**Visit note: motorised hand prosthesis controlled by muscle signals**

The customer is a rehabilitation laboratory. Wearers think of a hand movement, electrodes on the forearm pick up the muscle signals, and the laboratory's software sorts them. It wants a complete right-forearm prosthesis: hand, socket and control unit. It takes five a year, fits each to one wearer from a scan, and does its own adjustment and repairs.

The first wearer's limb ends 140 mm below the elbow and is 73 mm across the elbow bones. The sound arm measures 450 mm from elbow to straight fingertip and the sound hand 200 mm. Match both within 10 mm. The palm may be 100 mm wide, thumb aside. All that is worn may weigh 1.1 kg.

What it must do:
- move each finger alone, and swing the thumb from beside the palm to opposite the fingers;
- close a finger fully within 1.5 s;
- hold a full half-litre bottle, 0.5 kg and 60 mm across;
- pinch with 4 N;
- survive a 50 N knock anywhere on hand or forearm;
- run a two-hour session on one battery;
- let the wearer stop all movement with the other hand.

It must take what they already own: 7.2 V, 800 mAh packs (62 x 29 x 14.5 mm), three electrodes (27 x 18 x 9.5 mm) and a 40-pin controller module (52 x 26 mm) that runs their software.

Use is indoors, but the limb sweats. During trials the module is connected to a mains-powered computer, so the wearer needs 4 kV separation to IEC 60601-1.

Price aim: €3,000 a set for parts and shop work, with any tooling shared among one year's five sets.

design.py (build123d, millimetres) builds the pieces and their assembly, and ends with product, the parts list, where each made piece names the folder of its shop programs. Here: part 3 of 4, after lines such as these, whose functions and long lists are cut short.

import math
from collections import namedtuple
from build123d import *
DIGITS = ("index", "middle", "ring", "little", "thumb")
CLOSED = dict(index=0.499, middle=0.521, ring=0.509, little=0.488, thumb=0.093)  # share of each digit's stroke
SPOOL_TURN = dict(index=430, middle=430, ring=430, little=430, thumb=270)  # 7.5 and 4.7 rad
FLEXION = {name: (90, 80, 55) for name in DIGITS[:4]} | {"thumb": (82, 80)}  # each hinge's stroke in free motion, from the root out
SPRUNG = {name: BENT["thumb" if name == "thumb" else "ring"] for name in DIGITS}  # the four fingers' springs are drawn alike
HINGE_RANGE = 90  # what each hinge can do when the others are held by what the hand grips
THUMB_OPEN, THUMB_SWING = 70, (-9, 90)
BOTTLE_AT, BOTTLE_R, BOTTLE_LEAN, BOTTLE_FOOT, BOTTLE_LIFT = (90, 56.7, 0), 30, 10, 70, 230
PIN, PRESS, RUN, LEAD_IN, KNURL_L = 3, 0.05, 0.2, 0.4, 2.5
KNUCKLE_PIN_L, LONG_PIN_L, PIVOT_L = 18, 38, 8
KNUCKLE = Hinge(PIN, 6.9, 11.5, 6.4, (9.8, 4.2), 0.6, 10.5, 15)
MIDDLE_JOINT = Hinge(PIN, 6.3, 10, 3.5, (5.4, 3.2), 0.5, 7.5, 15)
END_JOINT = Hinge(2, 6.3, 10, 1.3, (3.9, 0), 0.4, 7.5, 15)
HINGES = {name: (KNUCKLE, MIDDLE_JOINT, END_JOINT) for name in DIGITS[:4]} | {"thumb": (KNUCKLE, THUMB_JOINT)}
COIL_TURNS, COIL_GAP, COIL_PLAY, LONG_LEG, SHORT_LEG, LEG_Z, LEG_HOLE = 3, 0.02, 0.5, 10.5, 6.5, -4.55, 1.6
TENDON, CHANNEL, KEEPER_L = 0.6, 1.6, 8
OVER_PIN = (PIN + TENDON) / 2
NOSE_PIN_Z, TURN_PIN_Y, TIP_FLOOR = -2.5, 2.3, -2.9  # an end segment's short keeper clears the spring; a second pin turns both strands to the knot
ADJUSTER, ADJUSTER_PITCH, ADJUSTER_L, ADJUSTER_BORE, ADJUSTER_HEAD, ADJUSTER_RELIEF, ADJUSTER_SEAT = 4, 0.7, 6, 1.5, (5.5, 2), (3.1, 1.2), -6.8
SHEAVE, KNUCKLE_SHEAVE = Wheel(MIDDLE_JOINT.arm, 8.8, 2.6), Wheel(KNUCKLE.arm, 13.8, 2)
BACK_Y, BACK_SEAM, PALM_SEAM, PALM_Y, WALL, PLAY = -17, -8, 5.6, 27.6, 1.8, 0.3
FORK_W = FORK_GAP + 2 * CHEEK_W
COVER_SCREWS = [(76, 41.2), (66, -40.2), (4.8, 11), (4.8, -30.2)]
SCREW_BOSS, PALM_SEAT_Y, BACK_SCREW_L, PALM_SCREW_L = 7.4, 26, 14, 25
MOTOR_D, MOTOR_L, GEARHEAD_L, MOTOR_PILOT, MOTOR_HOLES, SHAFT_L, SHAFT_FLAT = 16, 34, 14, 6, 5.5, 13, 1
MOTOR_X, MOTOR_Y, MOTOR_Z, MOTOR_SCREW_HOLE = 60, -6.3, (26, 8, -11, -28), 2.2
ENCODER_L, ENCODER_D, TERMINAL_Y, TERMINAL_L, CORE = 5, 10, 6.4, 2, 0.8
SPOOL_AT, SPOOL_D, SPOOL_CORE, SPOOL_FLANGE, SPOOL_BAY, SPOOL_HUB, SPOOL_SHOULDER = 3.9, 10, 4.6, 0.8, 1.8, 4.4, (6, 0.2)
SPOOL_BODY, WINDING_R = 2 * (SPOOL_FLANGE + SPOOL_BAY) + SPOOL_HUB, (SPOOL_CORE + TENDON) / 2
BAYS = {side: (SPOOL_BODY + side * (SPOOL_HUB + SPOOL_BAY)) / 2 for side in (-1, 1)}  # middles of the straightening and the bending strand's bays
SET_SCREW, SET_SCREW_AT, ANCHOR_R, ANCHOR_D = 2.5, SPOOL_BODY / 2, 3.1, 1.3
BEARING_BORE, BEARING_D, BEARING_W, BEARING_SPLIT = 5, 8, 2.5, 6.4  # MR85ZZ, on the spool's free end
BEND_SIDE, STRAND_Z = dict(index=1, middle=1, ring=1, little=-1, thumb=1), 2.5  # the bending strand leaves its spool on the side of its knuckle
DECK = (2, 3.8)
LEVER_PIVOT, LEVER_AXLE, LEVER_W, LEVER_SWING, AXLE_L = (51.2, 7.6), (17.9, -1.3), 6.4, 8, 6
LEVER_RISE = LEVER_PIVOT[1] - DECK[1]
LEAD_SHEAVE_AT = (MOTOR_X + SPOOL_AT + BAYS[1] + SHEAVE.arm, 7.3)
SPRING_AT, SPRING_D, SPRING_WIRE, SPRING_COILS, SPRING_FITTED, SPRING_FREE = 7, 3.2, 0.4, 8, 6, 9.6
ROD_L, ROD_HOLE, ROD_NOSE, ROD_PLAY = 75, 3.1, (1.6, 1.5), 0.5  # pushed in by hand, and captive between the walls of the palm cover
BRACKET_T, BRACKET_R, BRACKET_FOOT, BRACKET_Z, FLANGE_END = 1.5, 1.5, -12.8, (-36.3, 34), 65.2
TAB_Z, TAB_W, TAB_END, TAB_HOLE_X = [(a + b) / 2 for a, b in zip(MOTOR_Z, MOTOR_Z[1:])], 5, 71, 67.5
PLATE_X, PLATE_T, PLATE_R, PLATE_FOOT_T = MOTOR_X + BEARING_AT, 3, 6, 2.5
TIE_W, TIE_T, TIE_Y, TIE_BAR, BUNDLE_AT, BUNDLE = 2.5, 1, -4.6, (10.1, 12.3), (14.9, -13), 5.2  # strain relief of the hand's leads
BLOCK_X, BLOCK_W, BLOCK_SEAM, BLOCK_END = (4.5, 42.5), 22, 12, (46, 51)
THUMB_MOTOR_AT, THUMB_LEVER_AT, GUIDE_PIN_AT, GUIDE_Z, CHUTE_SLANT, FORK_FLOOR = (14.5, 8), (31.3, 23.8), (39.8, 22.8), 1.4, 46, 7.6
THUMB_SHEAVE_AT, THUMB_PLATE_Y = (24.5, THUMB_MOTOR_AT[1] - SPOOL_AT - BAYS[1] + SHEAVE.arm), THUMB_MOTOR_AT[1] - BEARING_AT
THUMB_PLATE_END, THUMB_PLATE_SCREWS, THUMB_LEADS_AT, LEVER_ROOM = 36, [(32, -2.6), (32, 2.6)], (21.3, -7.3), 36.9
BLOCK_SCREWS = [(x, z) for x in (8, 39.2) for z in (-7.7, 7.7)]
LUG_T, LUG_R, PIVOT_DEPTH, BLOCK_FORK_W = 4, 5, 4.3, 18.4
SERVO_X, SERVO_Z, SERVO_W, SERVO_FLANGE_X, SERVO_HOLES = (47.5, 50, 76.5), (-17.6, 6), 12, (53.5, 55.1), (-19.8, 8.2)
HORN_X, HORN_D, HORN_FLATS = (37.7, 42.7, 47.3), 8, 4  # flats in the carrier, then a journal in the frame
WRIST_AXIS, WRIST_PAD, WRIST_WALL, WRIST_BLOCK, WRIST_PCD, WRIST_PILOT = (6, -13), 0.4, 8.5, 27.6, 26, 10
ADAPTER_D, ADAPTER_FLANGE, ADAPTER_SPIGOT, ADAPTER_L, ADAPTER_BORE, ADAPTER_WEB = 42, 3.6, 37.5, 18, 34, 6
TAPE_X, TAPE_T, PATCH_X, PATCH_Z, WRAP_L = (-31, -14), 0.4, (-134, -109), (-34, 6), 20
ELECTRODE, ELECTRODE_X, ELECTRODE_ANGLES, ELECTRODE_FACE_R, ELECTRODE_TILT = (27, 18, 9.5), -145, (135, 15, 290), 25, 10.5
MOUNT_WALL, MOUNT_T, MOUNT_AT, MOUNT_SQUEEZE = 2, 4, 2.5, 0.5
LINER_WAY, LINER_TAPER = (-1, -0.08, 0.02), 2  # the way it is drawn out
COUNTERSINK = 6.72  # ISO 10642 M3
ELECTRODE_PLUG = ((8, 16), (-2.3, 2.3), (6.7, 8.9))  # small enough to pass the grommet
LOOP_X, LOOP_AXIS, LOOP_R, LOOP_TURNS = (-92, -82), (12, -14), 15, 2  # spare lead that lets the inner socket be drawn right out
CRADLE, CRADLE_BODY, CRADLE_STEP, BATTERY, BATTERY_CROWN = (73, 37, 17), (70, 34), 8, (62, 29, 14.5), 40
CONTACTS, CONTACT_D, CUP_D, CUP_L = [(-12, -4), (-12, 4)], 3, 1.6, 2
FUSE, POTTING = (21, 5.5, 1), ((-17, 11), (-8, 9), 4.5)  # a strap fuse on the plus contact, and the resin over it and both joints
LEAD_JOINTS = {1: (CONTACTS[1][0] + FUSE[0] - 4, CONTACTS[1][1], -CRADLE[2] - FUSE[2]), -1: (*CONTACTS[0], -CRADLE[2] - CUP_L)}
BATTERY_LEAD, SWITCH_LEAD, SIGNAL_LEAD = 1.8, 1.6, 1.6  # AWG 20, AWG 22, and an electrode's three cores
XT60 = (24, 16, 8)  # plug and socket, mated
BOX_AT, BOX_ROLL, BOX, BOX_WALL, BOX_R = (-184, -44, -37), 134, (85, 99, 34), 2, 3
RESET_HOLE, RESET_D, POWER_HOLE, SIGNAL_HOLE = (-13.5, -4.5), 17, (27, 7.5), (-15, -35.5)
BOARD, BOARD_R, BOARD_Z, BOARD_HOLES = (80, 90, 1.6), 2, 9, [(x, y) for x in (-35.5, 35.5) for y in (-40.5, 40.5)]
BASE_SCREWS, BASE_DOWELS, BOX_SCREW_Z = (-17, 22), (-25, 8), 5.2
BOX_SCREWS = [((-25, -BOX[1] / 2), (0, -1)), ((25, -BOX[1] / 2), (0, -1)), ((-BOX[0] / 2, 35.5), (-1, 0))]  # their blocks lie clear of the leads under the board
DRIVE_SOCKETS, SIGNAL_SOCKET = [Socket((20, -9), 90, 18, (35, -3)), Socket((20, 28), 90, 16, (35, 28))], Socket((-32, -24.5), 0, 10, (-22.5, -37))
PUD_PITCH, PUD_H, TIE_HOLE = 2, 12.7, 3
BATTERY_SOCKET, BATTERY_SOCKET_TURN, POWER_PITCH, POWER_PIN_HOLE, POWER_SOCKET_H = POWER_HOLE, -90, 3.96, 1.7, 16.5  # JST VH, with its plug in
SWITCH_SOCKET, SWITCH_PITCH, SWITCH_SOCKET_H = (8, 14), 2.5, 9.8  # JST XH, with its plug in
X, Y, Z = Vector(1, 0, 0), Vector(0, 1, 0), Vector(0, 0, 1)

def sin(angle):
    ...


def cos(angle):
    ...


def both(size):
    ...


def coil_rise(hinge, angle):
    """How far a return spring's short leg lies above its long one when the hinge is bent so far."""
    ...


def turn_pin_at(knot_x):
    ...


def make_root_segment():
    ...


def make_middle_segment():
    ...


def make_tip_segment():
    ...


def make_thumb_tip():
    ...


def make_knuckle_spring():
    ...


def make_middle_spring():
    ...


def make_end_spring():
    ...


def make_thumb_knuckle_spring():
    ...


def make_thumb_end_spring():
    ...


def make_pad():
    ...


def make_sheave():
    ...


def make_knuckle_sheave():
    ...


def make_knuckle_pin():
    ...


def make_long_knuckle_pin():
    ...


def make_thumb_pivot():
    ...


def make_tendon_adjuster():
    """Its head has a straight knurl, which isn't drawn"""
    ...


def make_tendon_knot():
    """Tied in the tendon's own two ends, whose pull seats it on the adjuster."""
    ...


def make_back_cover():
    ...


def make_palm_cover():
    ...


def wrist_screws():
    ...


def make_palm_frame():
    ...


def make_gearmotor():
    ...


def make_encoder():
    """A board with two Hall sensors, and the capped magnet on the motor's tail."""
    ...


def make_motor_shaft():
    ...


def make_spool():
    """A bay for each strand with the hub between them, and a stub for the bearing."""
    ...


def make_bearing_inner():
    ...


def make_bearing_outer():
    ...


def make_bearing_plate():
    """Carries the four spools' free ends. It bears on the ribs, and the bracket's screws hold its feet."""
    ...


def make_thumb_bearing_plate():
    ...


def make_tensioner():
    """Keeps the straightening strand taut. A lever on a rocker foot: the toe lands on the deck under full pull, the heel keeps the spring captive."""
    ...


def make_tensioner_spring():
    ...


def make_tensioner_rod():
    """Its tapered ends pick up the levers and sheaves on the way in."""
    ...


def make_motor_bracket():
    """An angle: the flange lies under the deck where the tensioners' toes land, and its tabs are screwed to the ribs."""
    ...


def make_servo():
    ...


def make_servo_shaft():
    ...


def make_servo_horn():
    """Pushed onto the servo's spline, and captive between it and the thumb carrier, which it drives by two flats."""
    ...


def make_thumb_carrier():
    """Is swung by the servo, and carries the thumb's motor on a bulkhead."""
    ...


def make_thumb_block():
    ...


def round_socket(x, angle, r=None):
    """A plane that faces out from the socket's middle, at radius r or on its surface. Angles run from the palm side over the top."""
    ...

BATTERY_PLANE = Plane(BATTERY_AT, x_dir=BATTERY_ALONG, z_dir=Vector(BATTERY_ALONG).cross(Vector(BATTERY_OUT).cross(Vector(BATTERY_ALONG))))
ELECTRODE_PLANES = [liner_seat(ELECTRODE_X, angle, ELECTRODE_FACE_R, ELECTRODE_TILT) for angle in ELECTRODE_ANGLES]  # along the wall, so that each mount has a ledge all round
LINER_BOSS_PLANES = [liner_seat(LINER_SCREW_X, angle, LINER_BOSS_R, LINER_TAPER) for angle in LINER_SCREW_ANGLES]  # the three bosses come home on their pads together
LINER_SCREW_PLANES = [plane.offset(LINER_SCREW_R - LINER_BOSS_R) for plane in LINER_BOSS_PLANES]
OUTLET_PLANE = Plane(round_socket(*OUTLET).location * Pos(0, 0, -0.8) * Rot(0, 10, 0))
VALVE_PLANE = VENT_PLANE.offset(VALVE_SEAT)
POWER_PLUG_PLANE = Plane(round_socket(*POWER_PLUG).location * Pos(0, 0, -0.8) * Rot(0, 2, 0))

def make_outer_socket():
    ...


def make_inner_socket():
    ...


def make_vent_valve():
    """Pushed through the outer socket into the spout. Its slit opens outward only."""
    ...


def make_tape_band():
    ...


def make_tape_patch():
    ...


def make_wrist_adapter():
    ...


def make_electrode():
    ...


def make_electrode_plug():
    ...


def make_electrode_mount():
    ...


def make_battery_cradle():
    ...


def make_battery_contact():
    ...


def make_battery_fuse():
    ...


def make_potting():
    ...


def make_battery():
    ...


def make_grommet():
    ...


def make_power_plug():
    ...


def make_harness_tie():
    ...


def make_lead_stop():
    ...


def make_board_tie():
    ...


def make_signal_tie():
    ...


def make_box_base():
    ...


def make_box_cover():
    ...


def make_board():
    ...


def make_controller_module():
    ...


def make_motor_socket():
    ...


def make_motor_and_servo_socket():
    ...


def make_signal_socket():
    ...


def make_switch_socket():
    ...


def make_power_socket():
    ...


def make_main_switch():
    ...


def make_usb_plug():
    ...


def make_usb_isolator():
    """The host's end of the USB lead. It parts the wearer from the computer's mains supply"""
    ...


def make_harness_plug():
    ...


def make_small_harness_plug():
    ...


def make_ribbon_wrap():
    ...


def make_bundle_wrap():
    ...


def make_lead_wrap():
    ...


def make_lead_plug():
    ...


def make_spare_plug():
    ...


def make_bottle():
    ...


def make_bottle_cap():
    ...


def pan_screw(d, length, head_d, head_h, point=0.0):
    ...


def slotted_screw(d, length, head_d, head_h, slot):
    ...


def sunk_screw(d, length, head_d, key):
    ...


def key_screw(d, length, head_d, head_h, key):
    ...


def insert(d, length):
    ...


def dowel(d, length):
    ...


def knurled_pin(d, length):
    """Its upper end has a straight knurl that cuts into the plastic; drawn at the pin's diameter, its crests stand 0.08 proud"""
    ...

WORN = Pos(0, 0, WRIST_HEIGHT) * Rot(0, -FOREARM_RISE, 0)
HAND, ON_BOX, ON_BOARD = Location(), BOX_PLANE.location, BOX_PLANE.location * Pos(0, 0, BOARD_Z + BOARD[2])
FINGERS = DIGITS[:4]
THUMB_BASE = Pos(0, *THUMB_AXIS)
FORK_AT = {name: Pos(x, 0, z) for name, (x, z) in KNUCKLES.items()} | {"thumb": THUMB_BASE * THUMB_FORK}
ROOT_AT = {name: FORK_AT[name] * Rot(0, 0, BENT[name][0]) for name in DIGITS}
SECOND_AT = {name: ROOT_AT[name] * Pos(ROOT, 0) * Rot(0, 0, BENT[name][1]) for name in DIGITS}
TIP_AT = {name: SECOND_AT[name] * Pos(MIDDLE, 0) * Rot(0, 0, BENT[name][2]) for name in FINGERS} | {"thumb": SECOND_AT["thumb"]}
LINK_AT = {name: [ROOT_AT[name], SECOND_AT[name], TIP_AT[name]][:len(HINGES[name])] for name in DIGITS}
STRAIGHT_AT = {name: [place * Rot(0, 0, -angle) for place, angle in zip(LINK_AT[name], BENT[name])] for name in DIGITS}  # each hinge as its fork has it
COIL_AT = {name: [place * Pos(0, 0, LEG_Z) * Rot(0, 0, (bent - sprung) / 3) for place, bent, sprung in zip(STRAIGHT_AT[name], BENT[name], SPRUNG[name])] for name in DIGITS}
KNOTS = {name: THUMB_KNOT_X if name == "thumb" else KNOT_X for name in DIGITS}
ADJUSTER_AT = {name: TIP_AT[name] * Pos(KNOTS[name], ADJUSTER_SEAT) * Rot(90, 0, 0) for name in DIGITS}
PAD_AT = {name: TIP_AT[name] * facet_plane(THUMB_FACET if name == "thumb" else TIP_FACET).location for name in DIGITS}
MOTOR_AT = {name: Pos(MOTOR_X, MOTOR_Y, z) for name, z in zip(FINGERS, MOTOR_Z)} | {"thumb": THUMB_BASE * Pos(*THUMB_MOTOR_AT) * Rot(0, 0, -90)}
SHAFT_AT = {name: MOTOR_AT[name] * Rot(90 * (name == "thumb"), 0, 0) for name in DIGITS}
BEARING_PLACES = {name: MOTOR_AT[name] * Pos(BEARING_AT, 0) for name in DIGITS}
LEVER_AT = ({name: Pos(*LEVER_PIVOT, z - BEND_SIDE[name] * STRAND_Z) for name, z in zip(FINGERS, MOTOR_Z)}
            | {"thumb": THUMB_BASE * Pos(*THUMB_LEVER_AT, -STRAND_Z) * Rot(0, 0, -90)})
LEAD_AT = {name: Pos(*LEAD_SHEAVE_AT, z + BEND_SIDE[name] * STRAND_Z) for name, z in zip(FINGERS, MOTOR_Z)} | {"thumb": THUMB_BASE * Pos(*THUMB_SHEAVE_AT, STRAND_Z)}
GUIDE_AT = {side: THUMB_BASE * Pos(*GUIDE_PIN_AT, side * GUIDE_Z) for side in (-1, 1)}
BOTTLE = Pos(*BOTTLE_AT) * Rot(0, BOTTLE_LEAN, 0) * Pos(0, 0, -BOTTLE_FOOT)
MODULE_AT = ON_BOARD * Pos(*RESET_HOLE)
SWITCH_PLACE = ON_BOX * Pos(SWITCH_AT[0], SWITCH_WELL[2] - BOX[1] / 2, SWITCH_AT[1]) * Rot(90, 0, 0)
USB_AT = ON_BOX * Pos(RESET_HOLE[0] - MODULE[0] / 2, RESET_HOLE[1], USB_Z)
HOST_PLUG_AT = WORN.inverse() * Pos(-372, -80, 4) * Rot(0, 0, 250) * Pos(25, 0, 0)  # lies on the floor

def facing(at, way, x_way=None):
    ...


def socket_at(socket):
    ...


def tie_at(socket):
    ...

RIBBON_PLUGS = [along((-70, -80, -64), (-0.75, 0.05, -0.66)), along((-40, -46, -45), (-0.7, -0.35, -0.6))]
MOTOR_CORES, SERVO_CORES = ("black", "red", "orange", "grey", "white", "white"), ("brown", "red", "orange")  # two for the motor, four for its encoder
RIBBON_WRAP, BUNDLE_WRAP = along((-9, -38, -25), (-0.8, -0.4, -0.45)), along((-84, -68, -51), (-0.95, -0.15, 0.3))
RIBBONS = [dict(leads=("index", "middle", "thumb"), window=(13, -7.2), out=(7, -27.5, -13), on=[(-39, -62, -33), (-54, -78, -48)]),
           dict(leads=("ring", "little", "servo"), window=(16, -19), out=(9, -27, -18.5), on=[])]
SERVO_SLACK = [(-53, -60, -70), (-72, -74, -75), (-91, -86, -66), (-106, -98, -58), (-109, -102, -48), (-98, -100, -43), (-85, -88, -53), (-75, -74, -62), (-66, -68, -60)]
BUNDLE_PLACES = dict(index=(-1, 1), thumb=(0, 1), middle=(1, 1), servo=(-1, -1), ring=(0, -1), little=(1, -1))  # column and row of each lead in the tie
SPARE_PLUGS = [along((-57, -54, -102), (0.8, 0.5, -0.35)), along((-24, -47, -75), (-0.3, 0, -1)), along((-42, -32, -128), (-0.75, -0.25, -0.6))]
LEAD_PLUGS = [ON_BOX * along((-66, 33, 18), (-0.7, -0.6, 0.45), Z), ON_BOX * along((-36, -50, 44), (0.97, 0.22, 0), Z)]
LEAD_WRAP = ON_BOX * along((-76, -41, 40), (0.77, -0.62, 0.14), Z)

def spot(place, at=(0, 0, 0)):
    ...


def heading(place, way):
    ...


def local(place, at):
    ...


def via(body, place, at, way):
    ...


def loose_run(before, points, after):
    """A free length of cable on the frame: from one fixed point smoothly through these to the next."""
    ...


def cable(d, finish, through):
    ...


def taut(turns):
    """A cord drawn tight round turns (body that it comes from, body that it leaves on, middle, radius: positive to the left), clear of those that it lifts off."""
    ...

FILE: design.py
def tendon(name, side):
    """One half of a digit's tendon from spool to knot. Side 1 bends the digit, over a fixed sheave and under the keepers; -1 straightens it, over the tensioner."""
    thumb = name == "thumb"
    base, hand = ("thumb base", -1) if thumb else ("frame", 1)
    links = [base, *(f"{name} {link}" for link in (("root", "tip") if thumb else ("root", "middle", "tip")))]
    turn = lambda body, place, at, r: (body, body, local(place, at), hand * r)
    turns = [turn(f"{name} spool", MOTOR_AT[name], (SPOOL_AT + BAYS[side], 0, side * BEND_SIDE[name] * WINDING_R), 0),
             turn(base, LEAD_AT[name], (0, 0), -SHEAVE.arm) if side > 0 else turn(f"{name} tensioner", LEVER_AT[name], LEVER_AXLE, -SHEAVE.arm)]
    if thumb:
        turns.append(turn(base, GUIDE_AT[side], (0, 0), SHEAVE.arm))
    elif side < 0:  # under the rod, which keeps it in the tensioner's groove
        turns.append(turn(base, HAND, (*LEAD_SHEAVE_AT, LEVER_AT[name].position.Z), OVER_PIN))
    for hinge, place, parent, child in zip(HINGES[name], LINK_AT[name], links, links[1:]):
        turns.append((parent, child, place.position, -hand * side * hinge.arm))
        if side > 0 or child == links[-1]:
            turns.append(turn(child, place, hinge.keeper, OVER_PIN))
    return taut([*turns, turn(links[-1], TIP_AT[name], turn_pin_at(KNOTS[name]), -OVER_PIN), turn(links[-1], ADJUSTER_AT[name], (0, 0, ADJUSTER_HEAD[1] + 1), 0)])

def way_to_tie(name, core):
    """One core's way inside the hand, from its motor, encoder or servo to the tied bundle under the window in the back."""
    across, tier = (core % 3 - 1) * CORE, (core // 3 - 0.5) * CORE
    column, row = BUNDLE_PLACES[name]
    u, w = BUNDLE_AT[0] + 2 * CORE * column + tier, BUNDLE_AT[1] + 1.5 * CORE * row + across
    tie = via("frame", HAND, (u, TIE_Y + TIE_W / 2, w), -Y)
    if name == "servo":
        start = via("frame", THUMB_BASE, (70 + across, 0, SERVO_Z[0]), -Z)
        return loose_run(start, [(63 + across, 19, 1 - across), (40, 18, -6 - across), (20, 11, w)], tie)
    body, tail = "thumb base" if name == "thumb" else "frame", ENCODER_L - MOTOR_L
    terminal = (tail - TERMINAL_L, TERMINAL_Y, (2 * core - 1) * CORE)
    if name == "thumb":
        x, z = THUMB_LEADS_AT[0] + tier, THUMB_LEADS_AT[1] + across
        start = via(body, MOTOR_AT[name], terminal if core < 2 else (tail - 3.5, ENCODER_D / 2 - 0.5, (core - 3.5) * CORE), Y)
        top = THUMB_MOTOR_AT[1] + MOTOR_L - ENCODER_L
        down = [via(body, THUMB_BASE, at, -Y) for at in ((x + 3.6, top - 1.5, across), (x, top - 20, z), (x, THUMB_PLATE_Y, z))]
        # a loop lies free in the palm, and pays out as the thumb swings
        inward = via("frame", HAND, (x + 1, 13 - across, 5), (0.25, 0.35, -1))
        loop = [(28 + tier, 14 - across, -1 + tier), (38 + tier, 11 - across, -4 + tier), (39 + tier, 9 - across, -13 - tier), (31, 7.5 - across, -15.5 - tier), (21, 6.5 - across, -12 - tier)]
        return [start, *down, *loose_run(inward, loop, tie)]
    start = via(body, MOTOR_AT[name], terminal if core < 2 else (-MOTOR_L, 2, (core - 3.5) * CORE), -X)
    bends = dict(index=[(u + 3, -2 + across, 17), (u, 0.5 - across, 4), (u, 2.5 - across, w + 6)], middle=[(u + 2, -1 - across, 2), (u, 2 - across, w + 5)],
                 ring=[(19 + tier, -0.5, -7 + across), (15 + tier, 0.5, -11.5 + across)], little=[(16 + tier, 2, -28 + across), (14 + tier, 5, -18 + across)])[name]
    return loose_run(start, bends, tie)


def ribbon_cores(ribbon):
    return [(name, *core) for name in ribbon["leads"] for core in enumerate(SERVO_CORES if name == "servo" else MOTOR_CORES)]


def way_to_socket(socket, pin, count):
    """One core's way inside the box: through its tie on the board, and over an arch that leaves room to draw the plug. Pins count from 0."""
    (x, y), side, lift = socket.tie, (pin // 3 - (count // 3 - 1) / 2) * CORE, (pin % 3 + 0.5) * CORE
    top = ((pin // 2 - (socket.ways / 2 - 1) / 2) * PUD_PITCH, (0.5 - pin % 2) * PUD_PITCH, PUD_H)
    end = local(ON_BOARD.inverse() * socket_at(socket), top)
    foot = Vector(x - 7 + lift, y + side, 6)
    rise = Vector(foot.X, 0.7 * foot.Y + 0.3 * end.Y, PUD_H)
    return [*(via("frame", ON_BOARD, (x + step, y + side, lift), -X) for step in (8, -TIE_W / 2)), via("frame", ON_BOARD, foot, Z), via("frame", ON_BOARD, rise, rise - foot),
            via("frame", ON_BOARD, (rise + end) / 2 + Z * 4.2, end - rise), via("frame", ON_BOARD, end, -Z)]


def drive_leads():
    """The cores of motors, encoders and servo: in white ribbons with a coloured edge to the inline plugs, and on to the board."""
    leads = []
    for ribbon, plug, socket, layer in zip(RIBBONS, RIBBON_PLUGS, DRIVE_SOCKETS, (CORE / 2, -CORE / 2)):
        cores = ribbon_cores(ribbon)
        for k, (name, core, colour) in enumerate(cores):
            step, pin = (len(cores) / 2 - 0.5 - k) * CORE, len(cores) - 1 - k
            gate = via("frame", HAND, (ribbon["window"][0], BACK_Y, ribbon["window"][1] + step), (-0.3, -1, 0))
            taped = [via("frame", RIBBON_WRAP, (x, -step, layer), X) for x in both(WRAP_L)]
            outside = (loose_run(gate, [Vector(ribbon["out"]) + Vector(-0.25, 0, 0.95) * step], taped[0])
                       + loose_run(taped[1], [Vector(point) + Vector(-0.45, 0, 0.85) * step for point in ribbon["on"]], via("frame", plug, (-7.5, -step, 0), X)))
            edge = colour if name == "servo" else "red" if pin == 0 else "white"
            leads.append(cable(CORE, f"{edge} plastic", way_to_tie(name, core) + outside))
            start, inside = via("frame", plug, (6.5, -step, 0), X), way_to_socket(socket, pin, len(cores))
            if "servo" in ribbon["leads"]:
                taped = [via("frame", BUNDLE_WRAP, (x, (2 - pin // 3) * CORE, (pin % 3 - 1) * CORE), X) for x in both(WRAP_L)]
                slack = [Vector(point) + Vector(0, -0.7, 0.7) * CORE * core for point in SERVO_SLACK if name == "servo"]
                leads.append(cable(CORE, f"{colour} plastic", [*loose_run(start, slack, taped[0]), taped[1], *inside]))
            else:
                leads.append(cable(CORE, f"{colour} plastic", [start, *inside]))
    return leads


def socket_leads():
    """Battery and electrode leads: out through the grommet, along the top of the socket, and round the elbow end of the box."""
    outlet, plug = OUTLET_PLANE.location, POWER_PLUG_PLANE.location
    over = lambda x, angle, lift: local(round_socket(x, angle).location, (0, 0, lift))
    on_box = lambda *points: [local(ON_BOX, point) for point in points]
    leads = []
    for side, finish in ((1, "red plastic"), (-1, "black plastic")):
        gap = side * BATTERY_LEAD / 2
        start = via("frame", BATTERY_PLANE.location, LEAD_JOINTS[side], -Z)
        free = via("frame", BATTERY_PLANE.location, (*LEAD_JOINTS[side][:2], -CRADLE[2] - POTTING[2]), -Z)
        out = via("frame", outlet, (-1.8, gap, 0), Z)
        leads.append(cable(BATTERY_LEAD, finish, [start] + loose_run(free, [(-78 + 6 * side, -3 + 2 * gap, -5 + 3 * side)], via("frame", outlet, (-1.8, gap, -7), Z))
                           + loose_run(out, [local(outlet, (-6.5, gap - 4.5, 7.5)), over(-90, 112 + 1.3 * side, 3.5), over(-103, 128 + 3 * side, 3.5)], via("frame", plug, (XT60[0] / 2, 3.6 * side, XT60[2] / 2), -X))))
        points = [over(-156, 151 + side, 2), over(-180, 167 + side, 1.6), over(-212, 174 + side, 1.6), *on_box((-52, 30 + gap, 2), (-63, 21 + gap, 21), (-73 + gap, 8, 28), (-68 + gap, -0.5 + gap, 32), (-59, 1.5 + gap, 34), (-52 + gap, 13, 35))]
        face = [via("frame", ON_BOX, (-40, 20.5 + gap, 35), X), via("frame", ON_BOX, (15, 24 + gap, 35), X)]
        drop = via("frame", ON_BOX, (POWER_HOLE[0] + gap, POWER_HOLE[1] + side, 33), -Z)
        leads.append(cable(BATTERY_LEAD, finish, loose_run(via("frame", plug, (-XT60[0] / 2, 3.6 * side, XT60[2] / 2), -X), points, face[0])
                           + loose_run(face[1], on_box((24.5 + gap, 20.5 + gap, 39), (27 + gap, 11.5 + side, 39.5)), drop) + [via("frame", ON_BOARD, (BATTERY_SOCKET[0], BATTERY_SOCKET[1] + side * POWER_PITCH / 2, POWER_SOCKET_H), -Z)]))
    entries = (("blue plastic", 0, 3), ("white plastic", 12, 1), ("yellow plastic", 0, -1))  # each lead's colour, and how it joins the spare turns
    for k, (plane, angle, (finish, swerve, first)) in enumerate(zip(ELECTRODE_PLANES, ELECTRODE_ANGLES, entries)):
        gap = (k - 1) * 1.7
        start = via("frame", plane.location, (ELECTRODE_PLUG[0][1], 0, sum(ELECTRODE_PLUG[2]) / 2), X)
        out = via("frame", outlet, (1.2, gap, 0), Z)
        r, steps = LOOP_R + 1.8 * (2 - k), 6 * LOOP_TURNS
        loop = [(LOOP_X[0] + (LOOP_X[1] - LOOP_X[0]) * n / steps, LOOP_AXIS[0] + r * cos(60 * n + 30), LOOP_AXIS[1] + r * sin(60 * n + 30)) for n in range(first, steps + 1)]
        inside = [round_socket(-114, angle, 28).origin, round_socket(-101, angle + swerve, 26 - 8 * (k == 0)).origin, *loop, (-78, 8 - gap, 5 - gap)]
        points = [local(outlet, (-9, -1 + gap, 9)), over(-104, 104 + 2.5 * k, 2), over(-134, 110 + 2.5 * k, 1.6), over(-160, 139 + 2.5 * k, 1.6), over(-185, 159 + 2.5 * k, 1.4),
                  over(-218, 165 + 2.5 * k, 2)]
        white, blue = ([via("frame", place, (x, gap, 0), X) for x in (-6.5, 6.5)] for place in LEAD_PLUGS)
        taped = [via("frame", LEAD_WRAP, (x, gap, 0), X) for x in both(WRAP_L)]
        drop = via("frame", ON_BOX, (SIGNAL_HOLE[0], SIGNAL_HOLE[1] + gap, 32), -Z)
        (tie_x, tie_y), (x, y) = SIGNAL_SOCKET.tie, SIGNAL_SOCKET.at
        x, arch = x + PUD_PITCH * (1 - k), (y - tie_y) / 2
        tied = [via("frame", ON_BOARD, at, way) for at, way in (
            ((SIGNAL_HOLE[0], tie_y + gap, 8), -Z), *(((tie_x - step, tie_y + gap, SIGNAL_LEAD / 2), -X) for step in both(TIE_W)), ((x, tie_y, 8), Z), ((x, tie_y, PUD_H), Z),
            *(((x, y - arch * (1 + cos(a)), PUD_H + arch * sin(a)), (0, sin(a), cos(a))) for a in (45, 90, 135, 180)))]
        leads += [cable(SIGNAL_LEAD, finish, loose_run(start, inside, via("frame", outlet, (1.2, gap, -7), Z)) + loose_run(out, points, white[0])),
                  cable(SIGNAL_LEAD, finish, [*loose_run(white[1], on_box((-84 + gap, 15, 28), (-94 + gap, -9, 34)), taped[0]), taped[1], blue[0]]),
                  cable(SIGNAL_LEAD, finish, loose_run(blue[1], on_box((-19, -44 + gap, 42)), drop) + tied)]
    for side in (-1, 1):  # the switch's wires, with a loop that lets the cover be lifted and unplugged
        x, y, r = SWITCH_SOCKET[0] - side * SWITCH_PITCH / 2, SWITCH_SOCKET[1], 6
        loop = on_box((6 + side, -10, 25), (1 + side, 8, 25), (-10 + side, 19 + side, 26), (-13 + side, 31, 26.5), (-3, 38 - side, 26.5), (7 - side, 31, 26.5))
        bend = [via("frame", ON_BOARD, (x, y + r * (1 - sin(angle)), SWITCH_SOCKET_H + r * cos(angle)), (0, -cos(angle), -sin(angle))) for angle in (0, 45, 90)]
        leads.append(cable(SWITCH_LEAD, "red plastic", loose_run(via("frame", SWITCH_PLACE, (3.5 * side, 0, -17), -Z), loop, bend[0]) + bend[1:]))
    hang = [local(WORN.inverse(), point) for point in ((-255, -56, 99), (-295, -56, 73), (-325, -56, 45), (-350, -58, 14))]
    leads.append(cable(3, "black rubber", loose_run(via("frame", USB_AT, (-25, 0, 0), -X), hang, via("frame", HOST_PLUG_AT, (-25, 0, 0), X))))
    spares = [(RIBBON_PLUGS[0], (6.5, -7, 0), [(-80, -74, -82), (-72, -64, -95)], "white plastic"), (RIBBON_PLUGS[1], (-7.5, -7, 0), [(-26, -40, -36), (-20, -43, -50)], "white plastic"),
              (RIBBON_PLUGS[1], (-7.5, 7, 0), [(-20, -30, -50), (-12, -24, -72), (-20, -25, -104)], "red plastic")]
    for (source, at, points, finish), spare in zip(spares, SPARE_PLUGS):  # service leads, each closed by its plug
        leads.append(cable(1.6, finish, loose_run(via("frame", source, at, X * math.copysign(1, at[0])), points, via("frame", spare, (-6, 0, 0), X))))
    return leads


def put(copies, place=HAND, way=None, travel=30, **more):
    step = {"put": [copies] if isinstance(copies, str) else list(copies), **more}
    return step | {"from": heading(place, way), "travel": travel} if way else step


def moves(*shifts):
    return [[round(v * Vector(shift).length, 3) for v in heading(HAND, shift)] for shift in shifts]


def group(name, *steps):
    return {"group": name, "steps": list(steps)}


def copies(name, first, last=None):
    return [f"{name}-{k}" for k in range(first, (last or first) + 1)]


if __name__ == "__main__":
    root, middle, tip, pad, knot, sheave = make_root_segment(), make_middle_segment(), make_tip_segment(), make_pad(), make_tendon_knot(), make_sheave()
    motor, shaft, spool, lever, spring = make_gearmotor(), make_motor_shaft(), make_spool(), make_tensioner(), make_tensioner_spring()
    electrode, mount, spare_plug, board_tie = make_electrode(), make_electrode_mount(), make_spare_plug(), make_board_tie()
    encoder, lead_plug, contact, adjuster = make_encoder(), make_lead_plug(), make_battery_contact(), make_tendon_adjuster()
    knuckle_sheave, knuckle_pin, rod, electrode_plug = make_knuckle_sheave(), make_knuckle_pin(), make_tensioner_rod(), make_electrode_plug()
    knuckle_spring, middle_spring, end_spring, bearing_inner, bearing_outer = make_knuckle_spring(), make_middle_spring(), make_end_spring(), make_bearing_inner(), make_bearing_outer()
    hinge_pin, end_pin, block_pin, keeper, axle = knurled_pin(PIN, 16), knurled_pin(END_JOINT.pin, 16), knurled_pin(PIN, 20), dowel(PIN, KEEPER_L), dowel(PIN, AXLE_L)
    insert_m3, insert_m4, set_screw, wrist_screw = insert(3, 5), insert(4, 6), key_screw(SET_SCREW, 4, SET_SCREW, 0, 1.3), key_screw(4, 12, 7, 4, 3)
    motor_screw, short_screw, liner_screw = pan_screw(2, 4, 4, 1.6), pan_screw(3, 6, 5.6, 2.4), sunk_screw(3, 8, COUNTERSINK, 2)
    back_screw, palm_screw = (slotted_screw(3, length, 5.6, 1.8, 0.8) for length in (BACK_SCREW_L, PALM_SCREW_L))
    tap_22, tap_22_long, tap_29 = pan_screw(2.2, 6.5, 4.2, 1.8, 1.76), pan_screw(2.2, 9.5, 4.2, 1.8, 1.76), pan_screw(2.9, 9.5, 5.5, 2.4, 2.32)
    adapter_at = facing((-WRIST_PAD, *WRIST_AXIS), -X, Y)
    box_screws = [ON_BOX * facing((x, y, BOX_SCREW_Z), (dx, dy, 0)) for (x, y), (dx, dy) in BOX_SCREWS]
    assembly = Compound(children=[
        WORN * make_outer_socket(),  # Outer socket-1
        WORN * make_inner_socket(),  # Inner socket-1
        WORN * make_tape_band(),  # Tape band-1
        WORN * make_tape_patch(),  # Tape patch-1
        WORN * VALVE_PLANE.location * make_vent_valve(),  # Vent valve-1
        WORN * adapter_at * make_wrist_adapter(),  # Wrist adapter-1
        WORN * make_palm_frame(),  # Palm frame-1
        WORN * make_back_cover(),  # Back cover-1
        WORN * make_palm_cover(),  # Palm cover-1
        *[WORN * ROOT_AT[name] * root for name in DIGITS],  # Root segment
        *[WORN * SECOND_AT[name] * middle for name in FINGERS],  # Middle segment
        *[WORN * TIP_AT[name] * tip for name in FINGERS],  # Tip segment
        WORN * TIP_AT["thumb"] * make_thumb_tip(),  # Thumb tip-1
        *[WORN * PAD_AT[name] * pad for name in DIGITS],  # Finger pad
        *[WORN * ADJUSTER_AT[name] * adjuster for name in DIGITS],  # Tendon adjuster
        *[WORN * ADJUSTER_AT[name] * Pos(0, 0, ADJUSTER_HEAD[1]) * knot for name in DIGITS],  # Tendon knot
        *[WORN * ROOT_AT[name] * knuckle_sheave for name in DIGITS],  # Knuckle sheave
        *[WORN * LEVER_AT[name] * Pos(*LEVER_AXLE) * sheave for name in DIGITS],  # Sheave
        *[WORN * place * sheave for place in (*LEAD_AT.values(), *(SECOND_AT[name] for name in FINGERS), *GUIDE_AT.values())],  # Sheave
        *[WORN * ROOT_AT[name] * Pos(*KNUCKLE.keeper, -KEEPER_L / 2) * keeper for name in DIGITS],  # Keeper pin
        *[WORN * SECOND_AT[name] * Pos(*MIDDLE_JOINT.keeper, -KEEPER_L / 2) * keeper for name in FINGERS],  # Keeper pin
        *[WORN * TIP_AT[name] * Pos(*turn_pin_at(KNOTS[name]), -KEEPER_L / 2) * keeper for name in DIGITS],  # Keeper pin
        *[WORN * TIP_AT[name] * Pos(*HINGES[name][-1].keeper, NOSE_PIN_Z) * axle for name in DIGITS],  # Nose pin
        *[WORN * COIL_AT[name][0] * knuckle_spring for name in FINGERS],  # Knuckle spring
        *[WORN * COIL_AT[name][1] * middle_spring for name in FINGERS],  # Middle spring
        *[WORN * COIL_AT[name][2] * end_spring for name in FINGERS],  # End spring
        WORN * COIL_AT["thumb"][0] * make_thumb_knuckle_spring(),  # Thumb knuckle spring-1
        WORN * COIL_AT["thumb"][1] * make_thumb_end_spring(),  # Thumb end spring-1
        *[WORN * SECOND_AT[name] * Pos(0, 0, -8) * hinge_pin for name in DIGITS],  # Hinge pin
        *[WORN * TIP_AT[name] * Pos(0, 0, -8) * end_pin for name in FINGERS],  # End pin
        *[WORN * FORK_AT[name] * facing((0, 0, KNUCKLE_PIN_L / 2), -Z) * knuckle_pin for name in DIGITS[2:]],  # Knuckle pin
        WORN * FORK_AT["index"] * Pos(0, 0, FORK_W / 2 - LONG_PIN_L) * make_long_knuckle_pin(),  # Long knuckle pin-1
        *[WORN * MOTOR_AT[name] * motor for name in DIGITS],  # Gearmotor
        *[WORN * SHAFT_AT[name] * shaft for name in DIGITS],  # Gearmotor shaft
        *[WORN * MOTOR_AT[name] * Pos(ENCODER_L - MOTOR_L, 0) * encoder for name in DIGITS],  # Encoder
        *[WORN * MOTOR_AT[name] * facing((2 if name == "thumb" else BRACKET_T, 0, z), X) * motor_screw for name in DIGITS for z in (-MOTOR_HOLES, MOTOR_HOLES)],  # Motor screw
        *[WORN * SHAFT_AT[name] * Pos(SPOOL_AT, 0) * Rot(0, 90, 0) * spool for name in DIGITS],  # Spool
        *[WORN * SHAFT_AT[name] * facing((SPOOL_AT + SET_SCREW_AT, -SHAFT_FLAT - 4, 0), -Y) * set_screw for name in DIGITS],  # Set screw
        *[WORN * BEARING_PLACES[name] * bearing_inner for name in DIGITS],  # Bearing inner ring
        *[WORN * BEARING_PLACES[name] * bearing_outer for name in DIGITS],  # Bearing outer ring
        WORN * make_bearing_plate(),  # Bearing plate-1
        WORN * THUMB_BASE * make_thumb_bearing_plate(),  # Thumb bearing plate-1
        *[WORN * THUMB_BASE * facing((x, THUMB_PLATE_Y - BEARING_W, z), -Y) * tap_22 for x, z in THUMB_PLATE_SCREWS],  # Plate screw
        *[WORN * LEVER_AT[name] * lever for name in DIGITS],  # Tensioner
        *[WORN * LEVER_AT[name] * Pos(*LEVER_AXLE, -AXLE_L / 2) * axle for name in DIGITS],  # Sheave axle
        *[WORN * LEVER_AT[name] * facing((SPRING_AT, -LEVER_RISE, 0), Y) * spring for name in DIGITS],  # Tensioner spring
        *[WORN * Pos(*at, -ROD_L / 2) * rod for at in (LEVER_PIVOT, LEAD_SHEAVE_AT)],  # Tensioner rod
        WORN * Pos(MOTOR_X, 0) * make_motor_bracket(),  # Motor bracket-1
        *[WORN * facing((TAB_HOLE_X, DECK[0] - BRACKET_T - PLATE_FOOT_T, z), -Y) * tap_22_long for z in TAB_Z],  # Bracket screw
        WORN * THUMB_BASE * make_thumb_carrier(),  # Thumb carrier-1
        WORN * THUMB_BASE * make_thumb_block(),  # Thumb block-1
        *[WORN * THUMB_BASE * Pos(*at, -10) * block_pin for at in (THUMB_LEVER_AT, GUIDE_PIN_AT, THUMB_SHEAVE_AT)],  # Block pin
        *[WORN * THUMB_BASE * facing((x, BLOCK_SEAM - 3, z), -Y) * tap_22_long for x, z in BLOCK_SCREWS],  # Block screw
        WORN * THUMB_BASE * facing((PIVOT_L + 0.2, 0, 0), -X) * make_thumb_pivot(),  # Thumb pivot-1
        WORN * THUMB_BASE * make_servo(),  # Servo-1
        WORN * THUMB_BASE * make_servo_shaft(),  # Servo shaft-1
        WORN * THUMB_BASE * facing((HORN_X[2], 0, 0), -X, Y) * make_servo_horn(),  # Servo horn-1
        *[WORN * THUMB_BASE * facing((SERVO_FLANGE_X[1], 0, z), X) * tap_22 for z in SERVO_HOLES],  # Servo screw
        *[WORN * facing((x, y, z), Y * way) * insert_m3 for y, way in ((BACK_SEAM, -1), (PALM_SEAM, 1)) for x, z in COVER_SCREWS],  # Insert M3
        *[WORN * ON_BOX * Pos(x, 0) * insert_m3 for x in BASE_SCREWS],  # Insert M3
        *[WORN * plane.location * insert_m3 for plane in LINER_BOSS_PLANES],  # Insert M3
        *[WORN * facing((-WRIST_PAD, y, z), -X) * insert_m4 for y, z in wrist_screws()],  # Insert M4
        *[WORN * ADJUSTER_AT[name] * insert_m4 for name in DIGITS],  # Insert M4
        *[WORN * facing((x, BACK_Y, z), -Y) * back_screw for x, z in COVER_SCREWS],  # Back screw
        *[WORN * facing((x, PALM_SEAT_Y, z), Y) * palm_screw for x, z in COVER_SCREWS],  # Palm screw
        *[WORN * facing((-WRIST_PAD - ADAPTER_WEB, y, z), -X) * wrist_screw for y, z in wrist_screws()],  # Wrist screw
        *[WORN * plane.location * liner_screw for plane in LINER_SCREW_PLANES],  # Liner screw
        *[WORN * ON_BOX * Pos(x, 0, BOX_WALL) * short_screw for x in BASE_SCREWS],  # Socket screw
        *[WORN * plane.location * electrode for plane in ELECTRODE_PLANES],  # Electrode
        *[WORN * plane.location * electrode_plug for plane in ELECTRODE_PLANES],  # Electrode plug
        *[WORN * plane.offset(MOUNT_AT).location * mount for plane in ELECTRODE_PLANES],  # Electrode mount
        WORN * BATTERY_PLANE.location * make_battery_cradle(),  # Battery cradle-1
        *[WORN * BATTERY_PLANE.location * Pos(*at) * contact for at in CONTACTS],  # Battery contact
        WORN * BATTERY_PLANE.location * make_battery_fuse(),  # Battery fuse-1
        WORN * BATTERY_PLANE.location * make_potting(),  # Potting-1
        WORN * BATTERY_PLANE.location * make_battery(),  # Battery-1
        WORN * OUTLET_PLANE.location * make_grommet(),  # Grommet-1
        WORN * OUTLET_PLANE.location * Pos(0, 0, -4 - TIE_W / 2) * make_lead_stop(),  # Lead stop-1
        WORN * facing((0, TIE_Y, BUNDLE_AT[1]), -Y, X) * make_harness_tie(),  # Harness tie-1
        WORN * POWER_PLUG_PLANE.location * make_power_plug(),  # Power plug-1
        WORN * ON_BOX * make_box_base(),  # Box base-1
        WORN * ON_BOX * make_box_cover(),  # Box cover-1
        WORN * ON_BOX * Pos(0, 0, BOARD_Z) * make_board(),  # Control board-1
        *[WORN * ON_BOARD * Pos(x, y) * tap_29 for x, y in BOARD_HOLES],  # Box screw
        *[WORN * place * tap_29 for place in box_screws],  # Box screw
        WORN * MODULE_AT * make_controller_module(),  # Controller module-1
        WORN * socket_at(DRIVE_SOCKETS[0]) * make_motor_socket(),  # Motor socket-1
        WORN * socket_at(DRIVE_SOCKETS[1]) * make_motor_and_servo_socket(),  # Motor and servo socket-1
        WORN * socket_at(SIGNAL_SOCKET) * make_signal_socket(),  # Signal socket-1
        WORN * ON_BOARD * Pos(*BATTERY_SOCKET) * Rot(0, 0, BATTERY_SOCKET_TURN) * make_power_socket(),  # Power socket-1
        WORN * ON_BOARD * Pos(*SWITCH_SOCKET) * make_switch_socket(),  # Switch socket-1
        *[WORN * tie_at(socket) * board_tie for socket in DRIVE_SOCKETS],  # Board tie
        WORN * tie_at(SIGNAL_SOCKET) * make_signal_tie(),  # Signal tie-1
        WORN * SWITCH_PLACE * make_main_switch(),  # Main switch-1
        WORN * USB_AT * make_usb_plug(),  # USB plug-1
        WORN * HOST_PLUG_AT * make_usb_isolator(),  # USB isolator-1
        WORN * RIBBON_PLUGS[0] * make_harness_plug(),  # Harness plug-1
        WORN * RIBBON_PLUGS[1] * make_small_harness_plug(),  # Small harness plug-1
        WORN * RIBBON_WRAP * make_ribbon_wrap(),  # Ribbon wrap-1
        WORN * BUNDLE_WRAP * make_bundle_wrap(),  # Bundle wrap-1
        WORN * LEAD_WRAP * make_lead_wrap(),  # Lead wrap-1
        *[WORN * place * spare_plug for place in SPARE_PLUGS[::2]],  # Service plug
        WORN * SPARE_PLUGS[1] * spare_plug,  # White service plug-1
        WORN * LEAD_PLUGS[0] * lead_plug,  # White lead plug-1
        WORN * LEAD_PLUGS[1] * lead_plug,  # Blue lead plug-1
        WORN * BOTTLE * make_bottle(),  # Bottle-1
        WORN * BOTTLE * Pos(0, 0, 200) * make_bottle_cap(),  # Bottle cap-1
    ])

    bodies = {"frame": ["Outer socket-1"],
              "thumb base": ["Thumb carrier-1", "Thumb block-1", "Servo shaft-1", "Servo horn-1", "Gearmotor-5", "Encoder-5", "Knuckle pin-3", *copies("Motor screw", 9, 10), *copies("Block pin", 1, 3),
                             *copies("Block screw", 1, 4), "Tensioner spring-5", "Thumb bearing plate-1", *copies("Plate screw", 1, 2), "Bearing outer ring-5",
                             "Sheave-10", *copies("Sheave", 15, 16)],
              "bottle": ["Bottle-1", "Bottle cap-1"]}
    joints = [{"name": "thumb base", "type": "hinge", "on": "frame", "moves": "thumb base", "at": spot(THUMB_BASE, (LUG_T, 0, 0)), "axis": heading(HAND, X), "range": list(THUMB_SWING)}]
    drives = [{"joint": "thumb base", "by": ["Servo-1", "Servo shaft-1"], "rated": 0.25, "peak": 0.62, "speed": 360}]
    joins, couples, stops, springs, digit_groups = [], [], [], [], []

    for k, name in enumerate(DIGITS, 1):
        thumb, share = name == "thumb", CLOSED[name]
        base, deck, plate = ("thumb base", "Thumb block-1", "Thumb bearing plate-1") if thumb else ("frame", "Palm frame-1", "Bearing plate-1")
        root_copy, tip_copy, lever_copy = f"Root segment-{k}", "Thumb tip-1" if thumb else f"Tip segment-{k}", f"Tensioner-{k}"
        coils = ["Thumb knuckle spring-1", "Thumb end spring-1"] if thumb else [f"{piece} spring-{k}" for piece in ("Knuckle", "Middle", "End")]
        bodies[f"{name} spool"] = [f"Gearmotor shaft-{k}", f"Spool-{k}", f"Set screw-{k}", f"Bearing inner ring-{k}"]
        bodies[f"{name} tensioner"] = [lever_copy, f"Sheave axle-{k}", f"Sheave-{k}"]
        bodies[f"{name} root"] = [root_copy, f"Knuckle sheave-{k}", f"Keeper pin-{k}", f"Hinge pin-{k}", coils[0]]
        bodies[f"{name} tip"] = [tip_copy, f"Finger pad-{k}", f"Nose pin-{k}", f"Keeper pin-{9 + k}", f"Insert M4-{4 + k}", f"Tendon adjuster-{k}", f"Tendon knot-{k}", coils[-1]]
        joins += [[f"Finger pad-{k}", tip_copy, "glue"], *([copy, tip_copy, "press"] for copy in (f"Insert M4-{4 + k}", f"Nose pin-{k}", f"Keeper pin-{9 + k}")),
                  [f"Hinge pin-{k}", root_copy, "press"], [f"Keeper pin-{k}", root_copy, "press"],
                  [f"Sheave axle-{k}", lever_copy, "press"], [f"Encoder-{k}", f"Gearmotor-{k}", "press"], [f"Bearing outer ring-{k}", plate, "press"],
                  [f"Bearing inner ring-{k}", f"Spool-{k}", "press"]]
        links = [(None, base, deck), ("knuckle", f"{name} root", root_copy), ("end joint", f"{name} tip", tip_copy)]
        steps = [put(tip_copy), put(f"Insert M4-{4 + k}", ADJUSTER_AT[name], Z, 10), put(f"Nose pin-{k}", TIP_AT[name], Z, 15), put(f"Keeper pin-{9 + k}", TIP_AT[name], -Z, 15),
                 put(f"Tendon adjuster-{k}", ADJUSTER_AT[name], Z, 10), put(f"Finger pad-{k}", PAD_AT[name], Z, 10), put(coils[-1], TIP_AT[name], -Z, 10)]
        if not thumb:
            middle_copy = f"Middle segment-{k}"
            bodies[f"{name} middle"] = [middle_copy, f"Sheave-{10 + k}", f"Keeper pin-{5 + k}", f"End pin-{k}", coils[1]]
            joins += [[f"End pin-{k}", middle_copy, "press"], [f"Keeper pin-{5 + k}", middle_copy, "press"]]
            links.insert(2, ("middle joint", f"{name} middle", middle_copy))
            steps += [put(middle_copy, STRAIGHT_AT[name][2], -X, 25), put(f"End pin-{k}", TIP_AT[name], Z, 22), put(f"Sheave-{10 + k}", SECOND_AT[name], -X, 15),
                      put([f"Keeper pin-{5 + k}", coils[1]], SECOND_AT[name], -Z, 15)]
        steps += [put(root_copy, STRAIGHT_AT[name][1], -X, 25), put(f"Hinge pin-{k}", SECOND_AT[name], Z, 22), put(f"Knuckle sheave-{k}", ROOT_AT[name], -X, 18),
                  put([f"Keeper pin-{k}", coils[0]], ROOT_AT[name], -Z, 15)]
        digit_groups += [group(name, *steps), group(f"{name} winder", put(f"Spool-{k}"), put([f"Bearing inner ring-{k}", f"Bearing outer ring-{k}"], MOTOR_AT[name], X, 8)),
                         group(f"{name} lever", put(lever_copy), put(f"Sheave-{k}", LEVER_AT[name], X, 15), put(f"Sheave axle-{k}", LEVER_AT[name], Z, 15),
                               put(f"Tensioner spring-{k}", LEVER_AT[name], -Y, 12))]
        stroke = lambda full, most=None: [-full * share, (most or full) - full * share]
        joints += [{"name": f"{name} spool", "type": "hinge", "on": base, "moves": f"{name} spool", "at": spot(MOTOR_AT[name]), "axis": heading(MOTOR_AT[name], X * BEND_SIDE[name]),
                    "range": stroke(SPOOL_TURN[name])},
                   {"name": f"{name} tensioner", "type": "hinge", "on": base, "moves": f"{name} tensioner", "at": spot(LEVER_AT[name]), "axis": heading(LEVER_AT[name], Z),
                    "range": [-LEVER_SWING, LEVER_SWING], "holds_by": "load"}]
        drives.append({"joint": f"{name} spool", "by": [f"Gearmotor-{k}", f"Gearmotor shaft-{k}"], "rated": 0.17, "peak": 0.25, "speed": 430})
        stops += [{"joint": f"{name} tensioner", "at": end, "between": [lever_copy, deck]} for end in (-LEVER_SWING, LEVER_SWING)]
        springs.append({"copy": f"Tensioner spring-{k}", "from": [base, spot(LEVER_AT[name], (SPRING_AT, -LEVER_RISE, 0))],
                        "to": [f"{name} tensioner", spot(LEVER_AT[name], (SPRING_AT, SPRING_FITTED - LEVER_RISE, 0))]})
        for n, ((_, parent, parent_copy), (joint, child, child_copy)) in enumerate(zip(links, links[1:])):
            hinge, place, full, coil, angle = HINGES[name][n], LINK_AT[name][n], FLEXION[name][n], COIL_AT[name][n], SPRUNG[name][n]
            joints.append({"name": f"{name} {joint}", "type": "hinge", "on": parent, "moves": child, "at": spot(place), "axis": heading(place, Z), "range": stroke(full, HINGE_RANGE)})
            # One tendon bends all hinges of a digit against their springs, so that it wraps round what it meets.
            # Running free, arms and springs share its travel out nearly in these ratios
            couples.append({"follows": f"{name} {joint}", "drive": f"{name} spool", "ratio": full / SPOOL_TURN[name], "cable": True})
            stops.append({"joint": f"{name} {joint}", "at": stroke(full)[0], "between": [child_copy, parent_copy]})
            leg_y = (hinge.wire - hinge.coil) / 2
            springs.append({"copy": coils[n], "from": [parent, spot(coil, (-LONG_LEG, leg_y, 0))], "to": [child, spot(coil * Rot(0, 0, angle), (SHORT_LEG, leg_y, coil_rise(hinge, angle)))]})
    joints.append({"name": "bottle", "type": "slide", "on": "frame", "moves": "bottle", "at": spot(BOTTLE), "axis": heading(BOTTLE, Z), "range": [0, BOTTLE_LIFT], "loose": True})

    board_parts = ["Controller module-1", "Motor socket-1", "Motor and servo socket-1", "Signal socket-1", "Power socket-1", "Switch socket-1"]
    board_ties = [*copies("Board tie", 1, 2), "Signal tie-1"]
    joins += [[pin, "Palm frame-1", "press"] for pin in ("Long knuckle pin-1", *copies("Knuckle pin", 1, 2), "Thumb pivot-1", *copies("Insert M3", 1, 8), *copies("Insert M4", 1, 4))]
    joins += [[pin, "Thumb block-1", "press"] for pin in ("Knuckle pin-3", *copies("Block pin", 1, 2))] + [["Block pin-3", "Thumb carrier-1", "press"], ["Servo horn-1", "Servo shaft-1", "press"]]
    joins += [[bush, "Outer socket-1", "press"] for bush in (*copies("Insert M3", 9, 10), "Grommet-1")] + [[bush, "Inner socket-1", "press"] for bush in copies("Insert M3", 11, 13)]
    joins += [[f"Electrode mount-{k}", other, "press"] for k in (1, 2, 3) for other in (f"Electrode-{k}", "Inner socket-1")]
    joins += [[f"Electrode plug-{k}", f"Electrode-{k}", "press"] for k in (1, 2, 3)]
    # The lead stop is tied round the leads, and only bears on the grommet
    joins += [["Harness tie-1", "Palm frame-1", "tie"], ["Lead stop-1", "Grommet-1", "tie"], *([tie, "Control board-1", "tie"] for tie in board_ties)]
    joins += [["Vent valve-1", "Inner socket-1", "press"], ["Battery fuse-1", "Battery contact-2", "solder"], ["Potting-1", "Battery cradle-1", "glue"]]
    # Of the power plug only the battery's half is glued, and the other pulls out
    joins += [[copy, "Outer socket-1", "glue"] for copy in ("Wrist adapter-1", "Battery cradle-1", "Power plug-1", "Tape band-1", "Tape patch-1")]
    joins += [["Battery-1", "Battery cradle-1", "snap"], ["Main switch-1", "Box cover-1", "snap"], ["Bottle cap-1", "Bottle-1", "press"], ["USB plug-1", "Controller module-1", "press"]]
    # Only headers and socket strips are soldered; the plugs and the module that are drawn in them pull out
    joins += [[copy, "Control board-1", "solder"] for copy in board_parts] + [[copy, "Battery cradle-1", "press"] for copy in copies("Battery contact", 1, 2)]

    # Motor screws and set screws get a thread locker; the wrist screws have a nylon patch, as a locker would craze the ABS.
    # The tendon adjusters get a locking compound that dries before fitting, and holds wherever they are set.
    fit_motor = lambda k, name: [put([f"Gearmotor-{k}", f"Gearmotor shaft-{k}"], MOTOR_AT[name], -X, 25), put(copies("Motor screw", 2 * k - 1, 2 * k), MOTOR_AT[name], X, 25),
                                 put(f"Encoder-{k}", MOTOR_AT[name], -X, 8), put(f"@{name} winder", MOTOR_AT[name], X, 20), put(f"Set screw-{k}", SHAFT_AT[name], -Y, 15)]
    order = [
        *digit_groups,
        group("finger drives", put("Motor bracket-1"), *(step for k, name in enumerate(FINGERS, 1) for step in fit_motor(k, name)), put("Bearing plate-1", HAND, X, 15)),
        group("thumb drive", put("Thumb carrier-1"), *fit_motor(5, "thumb"), put("Sheave-10", HAND, -Y, 15), put("Block pin-3", HAND, Z, 25),
              put("Thumb bearing plate-1", HAND, -Y, 10), put(copies("Plate screw", 1, 2), HAND, -Y, 12)),
        group("thumb unit", put("Thumb block-1"), put("@thumb lever", HAND, -Y, 35),
              *(put(guide, HAND, (cos(CHUTE_SLANT), sin(CHUTE_SLANT), 0), 30) for guide in copies("Sheave", 15, 16)),
              put(copies("Block pin", 1, 2), HAND, Z, 25), put("@thumb drive", HAND, -Y, 40),
              put(copies("Block screw", 1, 4), HAND, -Y, 35), put("@thumb", FORK_AT["thumb"], X, 25), put("Knuckle pin-3", HAND, Z, 25)),
        group("thumb servo", put(["Servo-1", "Servo shaft-1"]), put("Servo horn-1", HAND, -X, 8)),
        group("hand", put("Palm frame-1"), put(copies("Insert M3", 1, 4), HAND, -Y, 10), put(copies("Insert M3", 5, 8), HAND, Y, 30), put(copies("Insert M4", 1, 4), HAND, -X, 12),
              put("@finger drives", HAND, -Y, 25), put(copies("Bracket screw", 1, 3), HAND, -Y, 25), put("@middle lever", path=moves((0, 2.6, 0), (8, 0, 0), (0, 25, 0))),
              *(put(f"@{name} lever", HAND, Y, 30) for name in ("index", "ring", "little")), put(copies("Sheave", 6, 9), HAND, (1, 1, 0), 15),
              put(copies("Tensioner rod", 1, 2), HAND, -Z, 80), put("@index", HAND, X, 25), put("@middle", HAND, X, 25), put("Long knuckle pin-1", HAND, Z, 45),
              put("@ring", HAND, X, 25), put("Knuckle pin-1", HAND, -Z, 45), put("@little", HAND, X, 25), put("Knuckle pin-2", HAND, -Z, 25),
              put("@thumb unit", HAND, Y, 30), put("Thumb pivot-1", HAND, -X, 12), put("@thumb servo", path=moves((17, 0, 0), (0, 0, 45))),
              put(copies("Servo screw", 1, 2), HAND, X, 35), put(copies("Tendon knot", 1, 5), in_place="tied"), put("Harness tie-1", in_place="tied"),
              put("Palm cover-1", path=moves((0, 5, 0), (15, 20, 0), (0, 0, -100))), put(copies("Palm screw", 1, 4), HAND, Y, 30), put("Back cover-1", HAND, -Y, 15), put(copies("Back screw", 1, 4), HAND, -Y, 20)),
        # The electrodes' leads are plugged in while the inner socket is still outside, and coil up in front of it as it goes in
        group("liner", put("Inner socket-1"), *(put(f"Insert M3-{k}", plane.location, Z, 10) for k, plane in enumerate(LINER_SCREW_PLANES, 11)),
              *(put(f"{piece}-{k}", plane.location, Z, 15) for k, plane in enumerate(ELECTRODE_PLANES, 1) for piece in ("Electrode mount", "Electrode")),
              *(put(f"Electrode plug-{k}", plane.location, X, 8) for k, plane in enumerate(ELECTRODE_PLANES, 1))),
        group("cradle", put("Battery cradle-1"), put(copies("Battery contact", 1, 2), BATTERY_PLANE.location, -Z, 8), put("Battery fuse-1", BATTERY_PLANE.location, -Z, 8),
              put("Potting-1", in_place="poured")),
        group("circuit", put("Control board-1"), put(board_parts, ON_BOX, Z, 15), put(board_ties, in_place="tied")),
        group("lid", put("Box cover-1"), put("Main switch-1", SWITCH_PLACE, Z, 22)),
        put("Outer socket-1"), put(copies("Insert M3", 9, 10), ON_BOX, Z, 10), put("Wrist adapter-1", HAND, X, 20), put("Tape band-1", in_place="wound"), put("Tape patch-1", HAND, -Y, 15),
        put("@cradle", BATTERY_PLANE.location, Z, 24), put("Grommet-1", OUTLET_PLANE.location, Z, 10), put("Lead stop-1", in_place="tied"), put("Power plug-1", POWER_PLUG_PLANE.location, Z, 10),
        put("@hand", HAND, X, 15), put(copies("Wrist screw", 1, 4), HAND, -X, 280),
        put("@liner", HAND, LINER_WAY, 190), *(put(f"Liner screw-{k}", plane.location, Z, 12) for k, plane in enumerate(LINER_SCREW_PLANES, 1)), put("Vent valve-1", VALVE_PLANE.location, Z, 15),
        put("Box base-1", ON_BOX, Z, 10), put(copies("Socket screw", 1, 2), ON_BOX, Z, 15), put("@circuit", ON_BOX, Z, 15), put(copies("Box screw", 1, 4), ON_BOX, Z, 20),
        put("@lid", ON_BOX, Z, 35), *(put(f"Box screw-{k}", place, Z, 12) for k, place in enumerate(box_screws, 5)), put("Battery-1", BATTERY_PLANE.location, Z, 20),
        put("USB plug-1", USB_AT, -X, 15),
        put(["USB isolator-1", "Harness plug-1", "Small harness plug-1", *copies("Service plug", 1, 2), "White service plug-1", "White lead plug-1", "Blue lead plug-1"], HAND, -Y, 40),
        put(["Ribbon wrap-1", "Bundle wrap-1", "Lead wrap-1"], in_place="wound"),
        put("Bottle-1", BOTTLE, Z, BOTTLE_LIFT), put("Bottle cap-1", BOTTLE, Z, 20),
    ]

    # Supply: 7.2 V (8.4 V charged) from the lithium-ion pack (with its own protection), through a resetting 2.6 A fuse on its plus contact, the yellow plug, a 3 A fuse,
    # the main switch, which cuts all drives, a transistor that blocks a reversed supply, and a shunt. Above 1.6 A (2 C) there, a comparator lowers all bridges' current.
    # 7.2 V rail, 1.5 A with all six drives holding their rated torque: three DRV8411A dual bridges for five gearmotors, the servo, and the controller module, which reads the rail.
    # Each bridge chops its motor's current at what the controller sets: 0.69 A at most, 0.5 A rated (0.16 A from the pack), and 0.2 A to keep a grip, which the gears'
    # friction helps to hold. The controller reads each drive's current and their sum. The servo (1.3 A stalled) has its own 1.5 A fuse, and a transistor that ends a stall.
    # 3.3 V rail, 55 mA, from a step-down converter that works from 4.75 V: five encoders, the current sensing and the port that sets the directions.
    # Each electrode is fed from 7.2 V through 470 ohms and 47 uF, which filter its supply and hold a short in its lead to 18 mA. The USB lead ends in an isolator.
    # Each motor has two cores, its encoder four and the servo three, to an 18-way and a 16-way socket; each electrode a three-core lead through the 10-way socket
    # to a divider and an analogue input; the switch two red wires. There are no brakes and no fan.
    # Each strand of a tendon ends in half a turn to two turns in its own bay of the spool, which winds 19.5 mm over a finger's stroke; the turns are not drawn
    cables = [*(cable(TENDON, "#d9c36a fabric", tendon(name, side)) for name in DIGITS for side in (1, -1)), *drive_leads(), *socket_leads()]

    pose = lambda **shares: {f"{name} spool": SPOOL_TURN[name] * (shares.get(name, 0) - CLOSED[name]) for name in DIGITS}
    made = lambda material, finish, *names, **more: {name: {"folder": name.lower().replace(" ", "_"), "material": material, "finish": finish, **more} for name in names}
    gearmotor = "gear motor 16 mm 7.2 V 250:1 72 rpm, 0.17 Nm at 0.5 A"  # 4.2 ohms, 0.11 A running free, 0.43 N m an ampere
    servo = "high-voltage micro servo 23 x 12 x 29, 7.2 V 0.62 Nm 1.3 A, steel gears, 20T spline 4.8"
    product = {
        "name": "Myoelectric hand prosthesis",
        "yearly": 5,
        "pieces": {
            "Outer socket": {"folder": "outer_socket", "material": "PA12", "finish": "black paint"},
            "Inner socket": {"folder": "inner_socket", "material": "PA12", "finish": "#a98468 paint"},
            "Wrist adapter": {"folder": "wrist_adapter", "material": "aluminium 6061-T6", "finish": "black anodised aluminium"},
            **made("ABS", "#f1f0ea plastic", "Palm frame", "Back cover", "Palm cover", "Root segment", "Middle segment", "Tip segment", "Thumb tip",
                   "Thumb carrier", "Thumb block", "Tensioner", "Bearing plate", "Thumb bearing plate", "Box base", "Box cover"),
            **made("brass C360", "brass", "Tendon adjuster", threads=[{"male": True, "d": ADJUSTER, "pitch": ADJUSTER_PITCH, "from": [0, 0, -ADJUSTER_RELIEF[1]], "to": [0, 0, -ADJUSTER_L]}]),
            "Finger pad": {"folder": "finger_pad", "material": "rubber", "finish": "#e4dcc0 rubber"},
            "Electrode mount": {"folder": "electrode_mount", "material": "silicone", "finish": "grey rubber"},
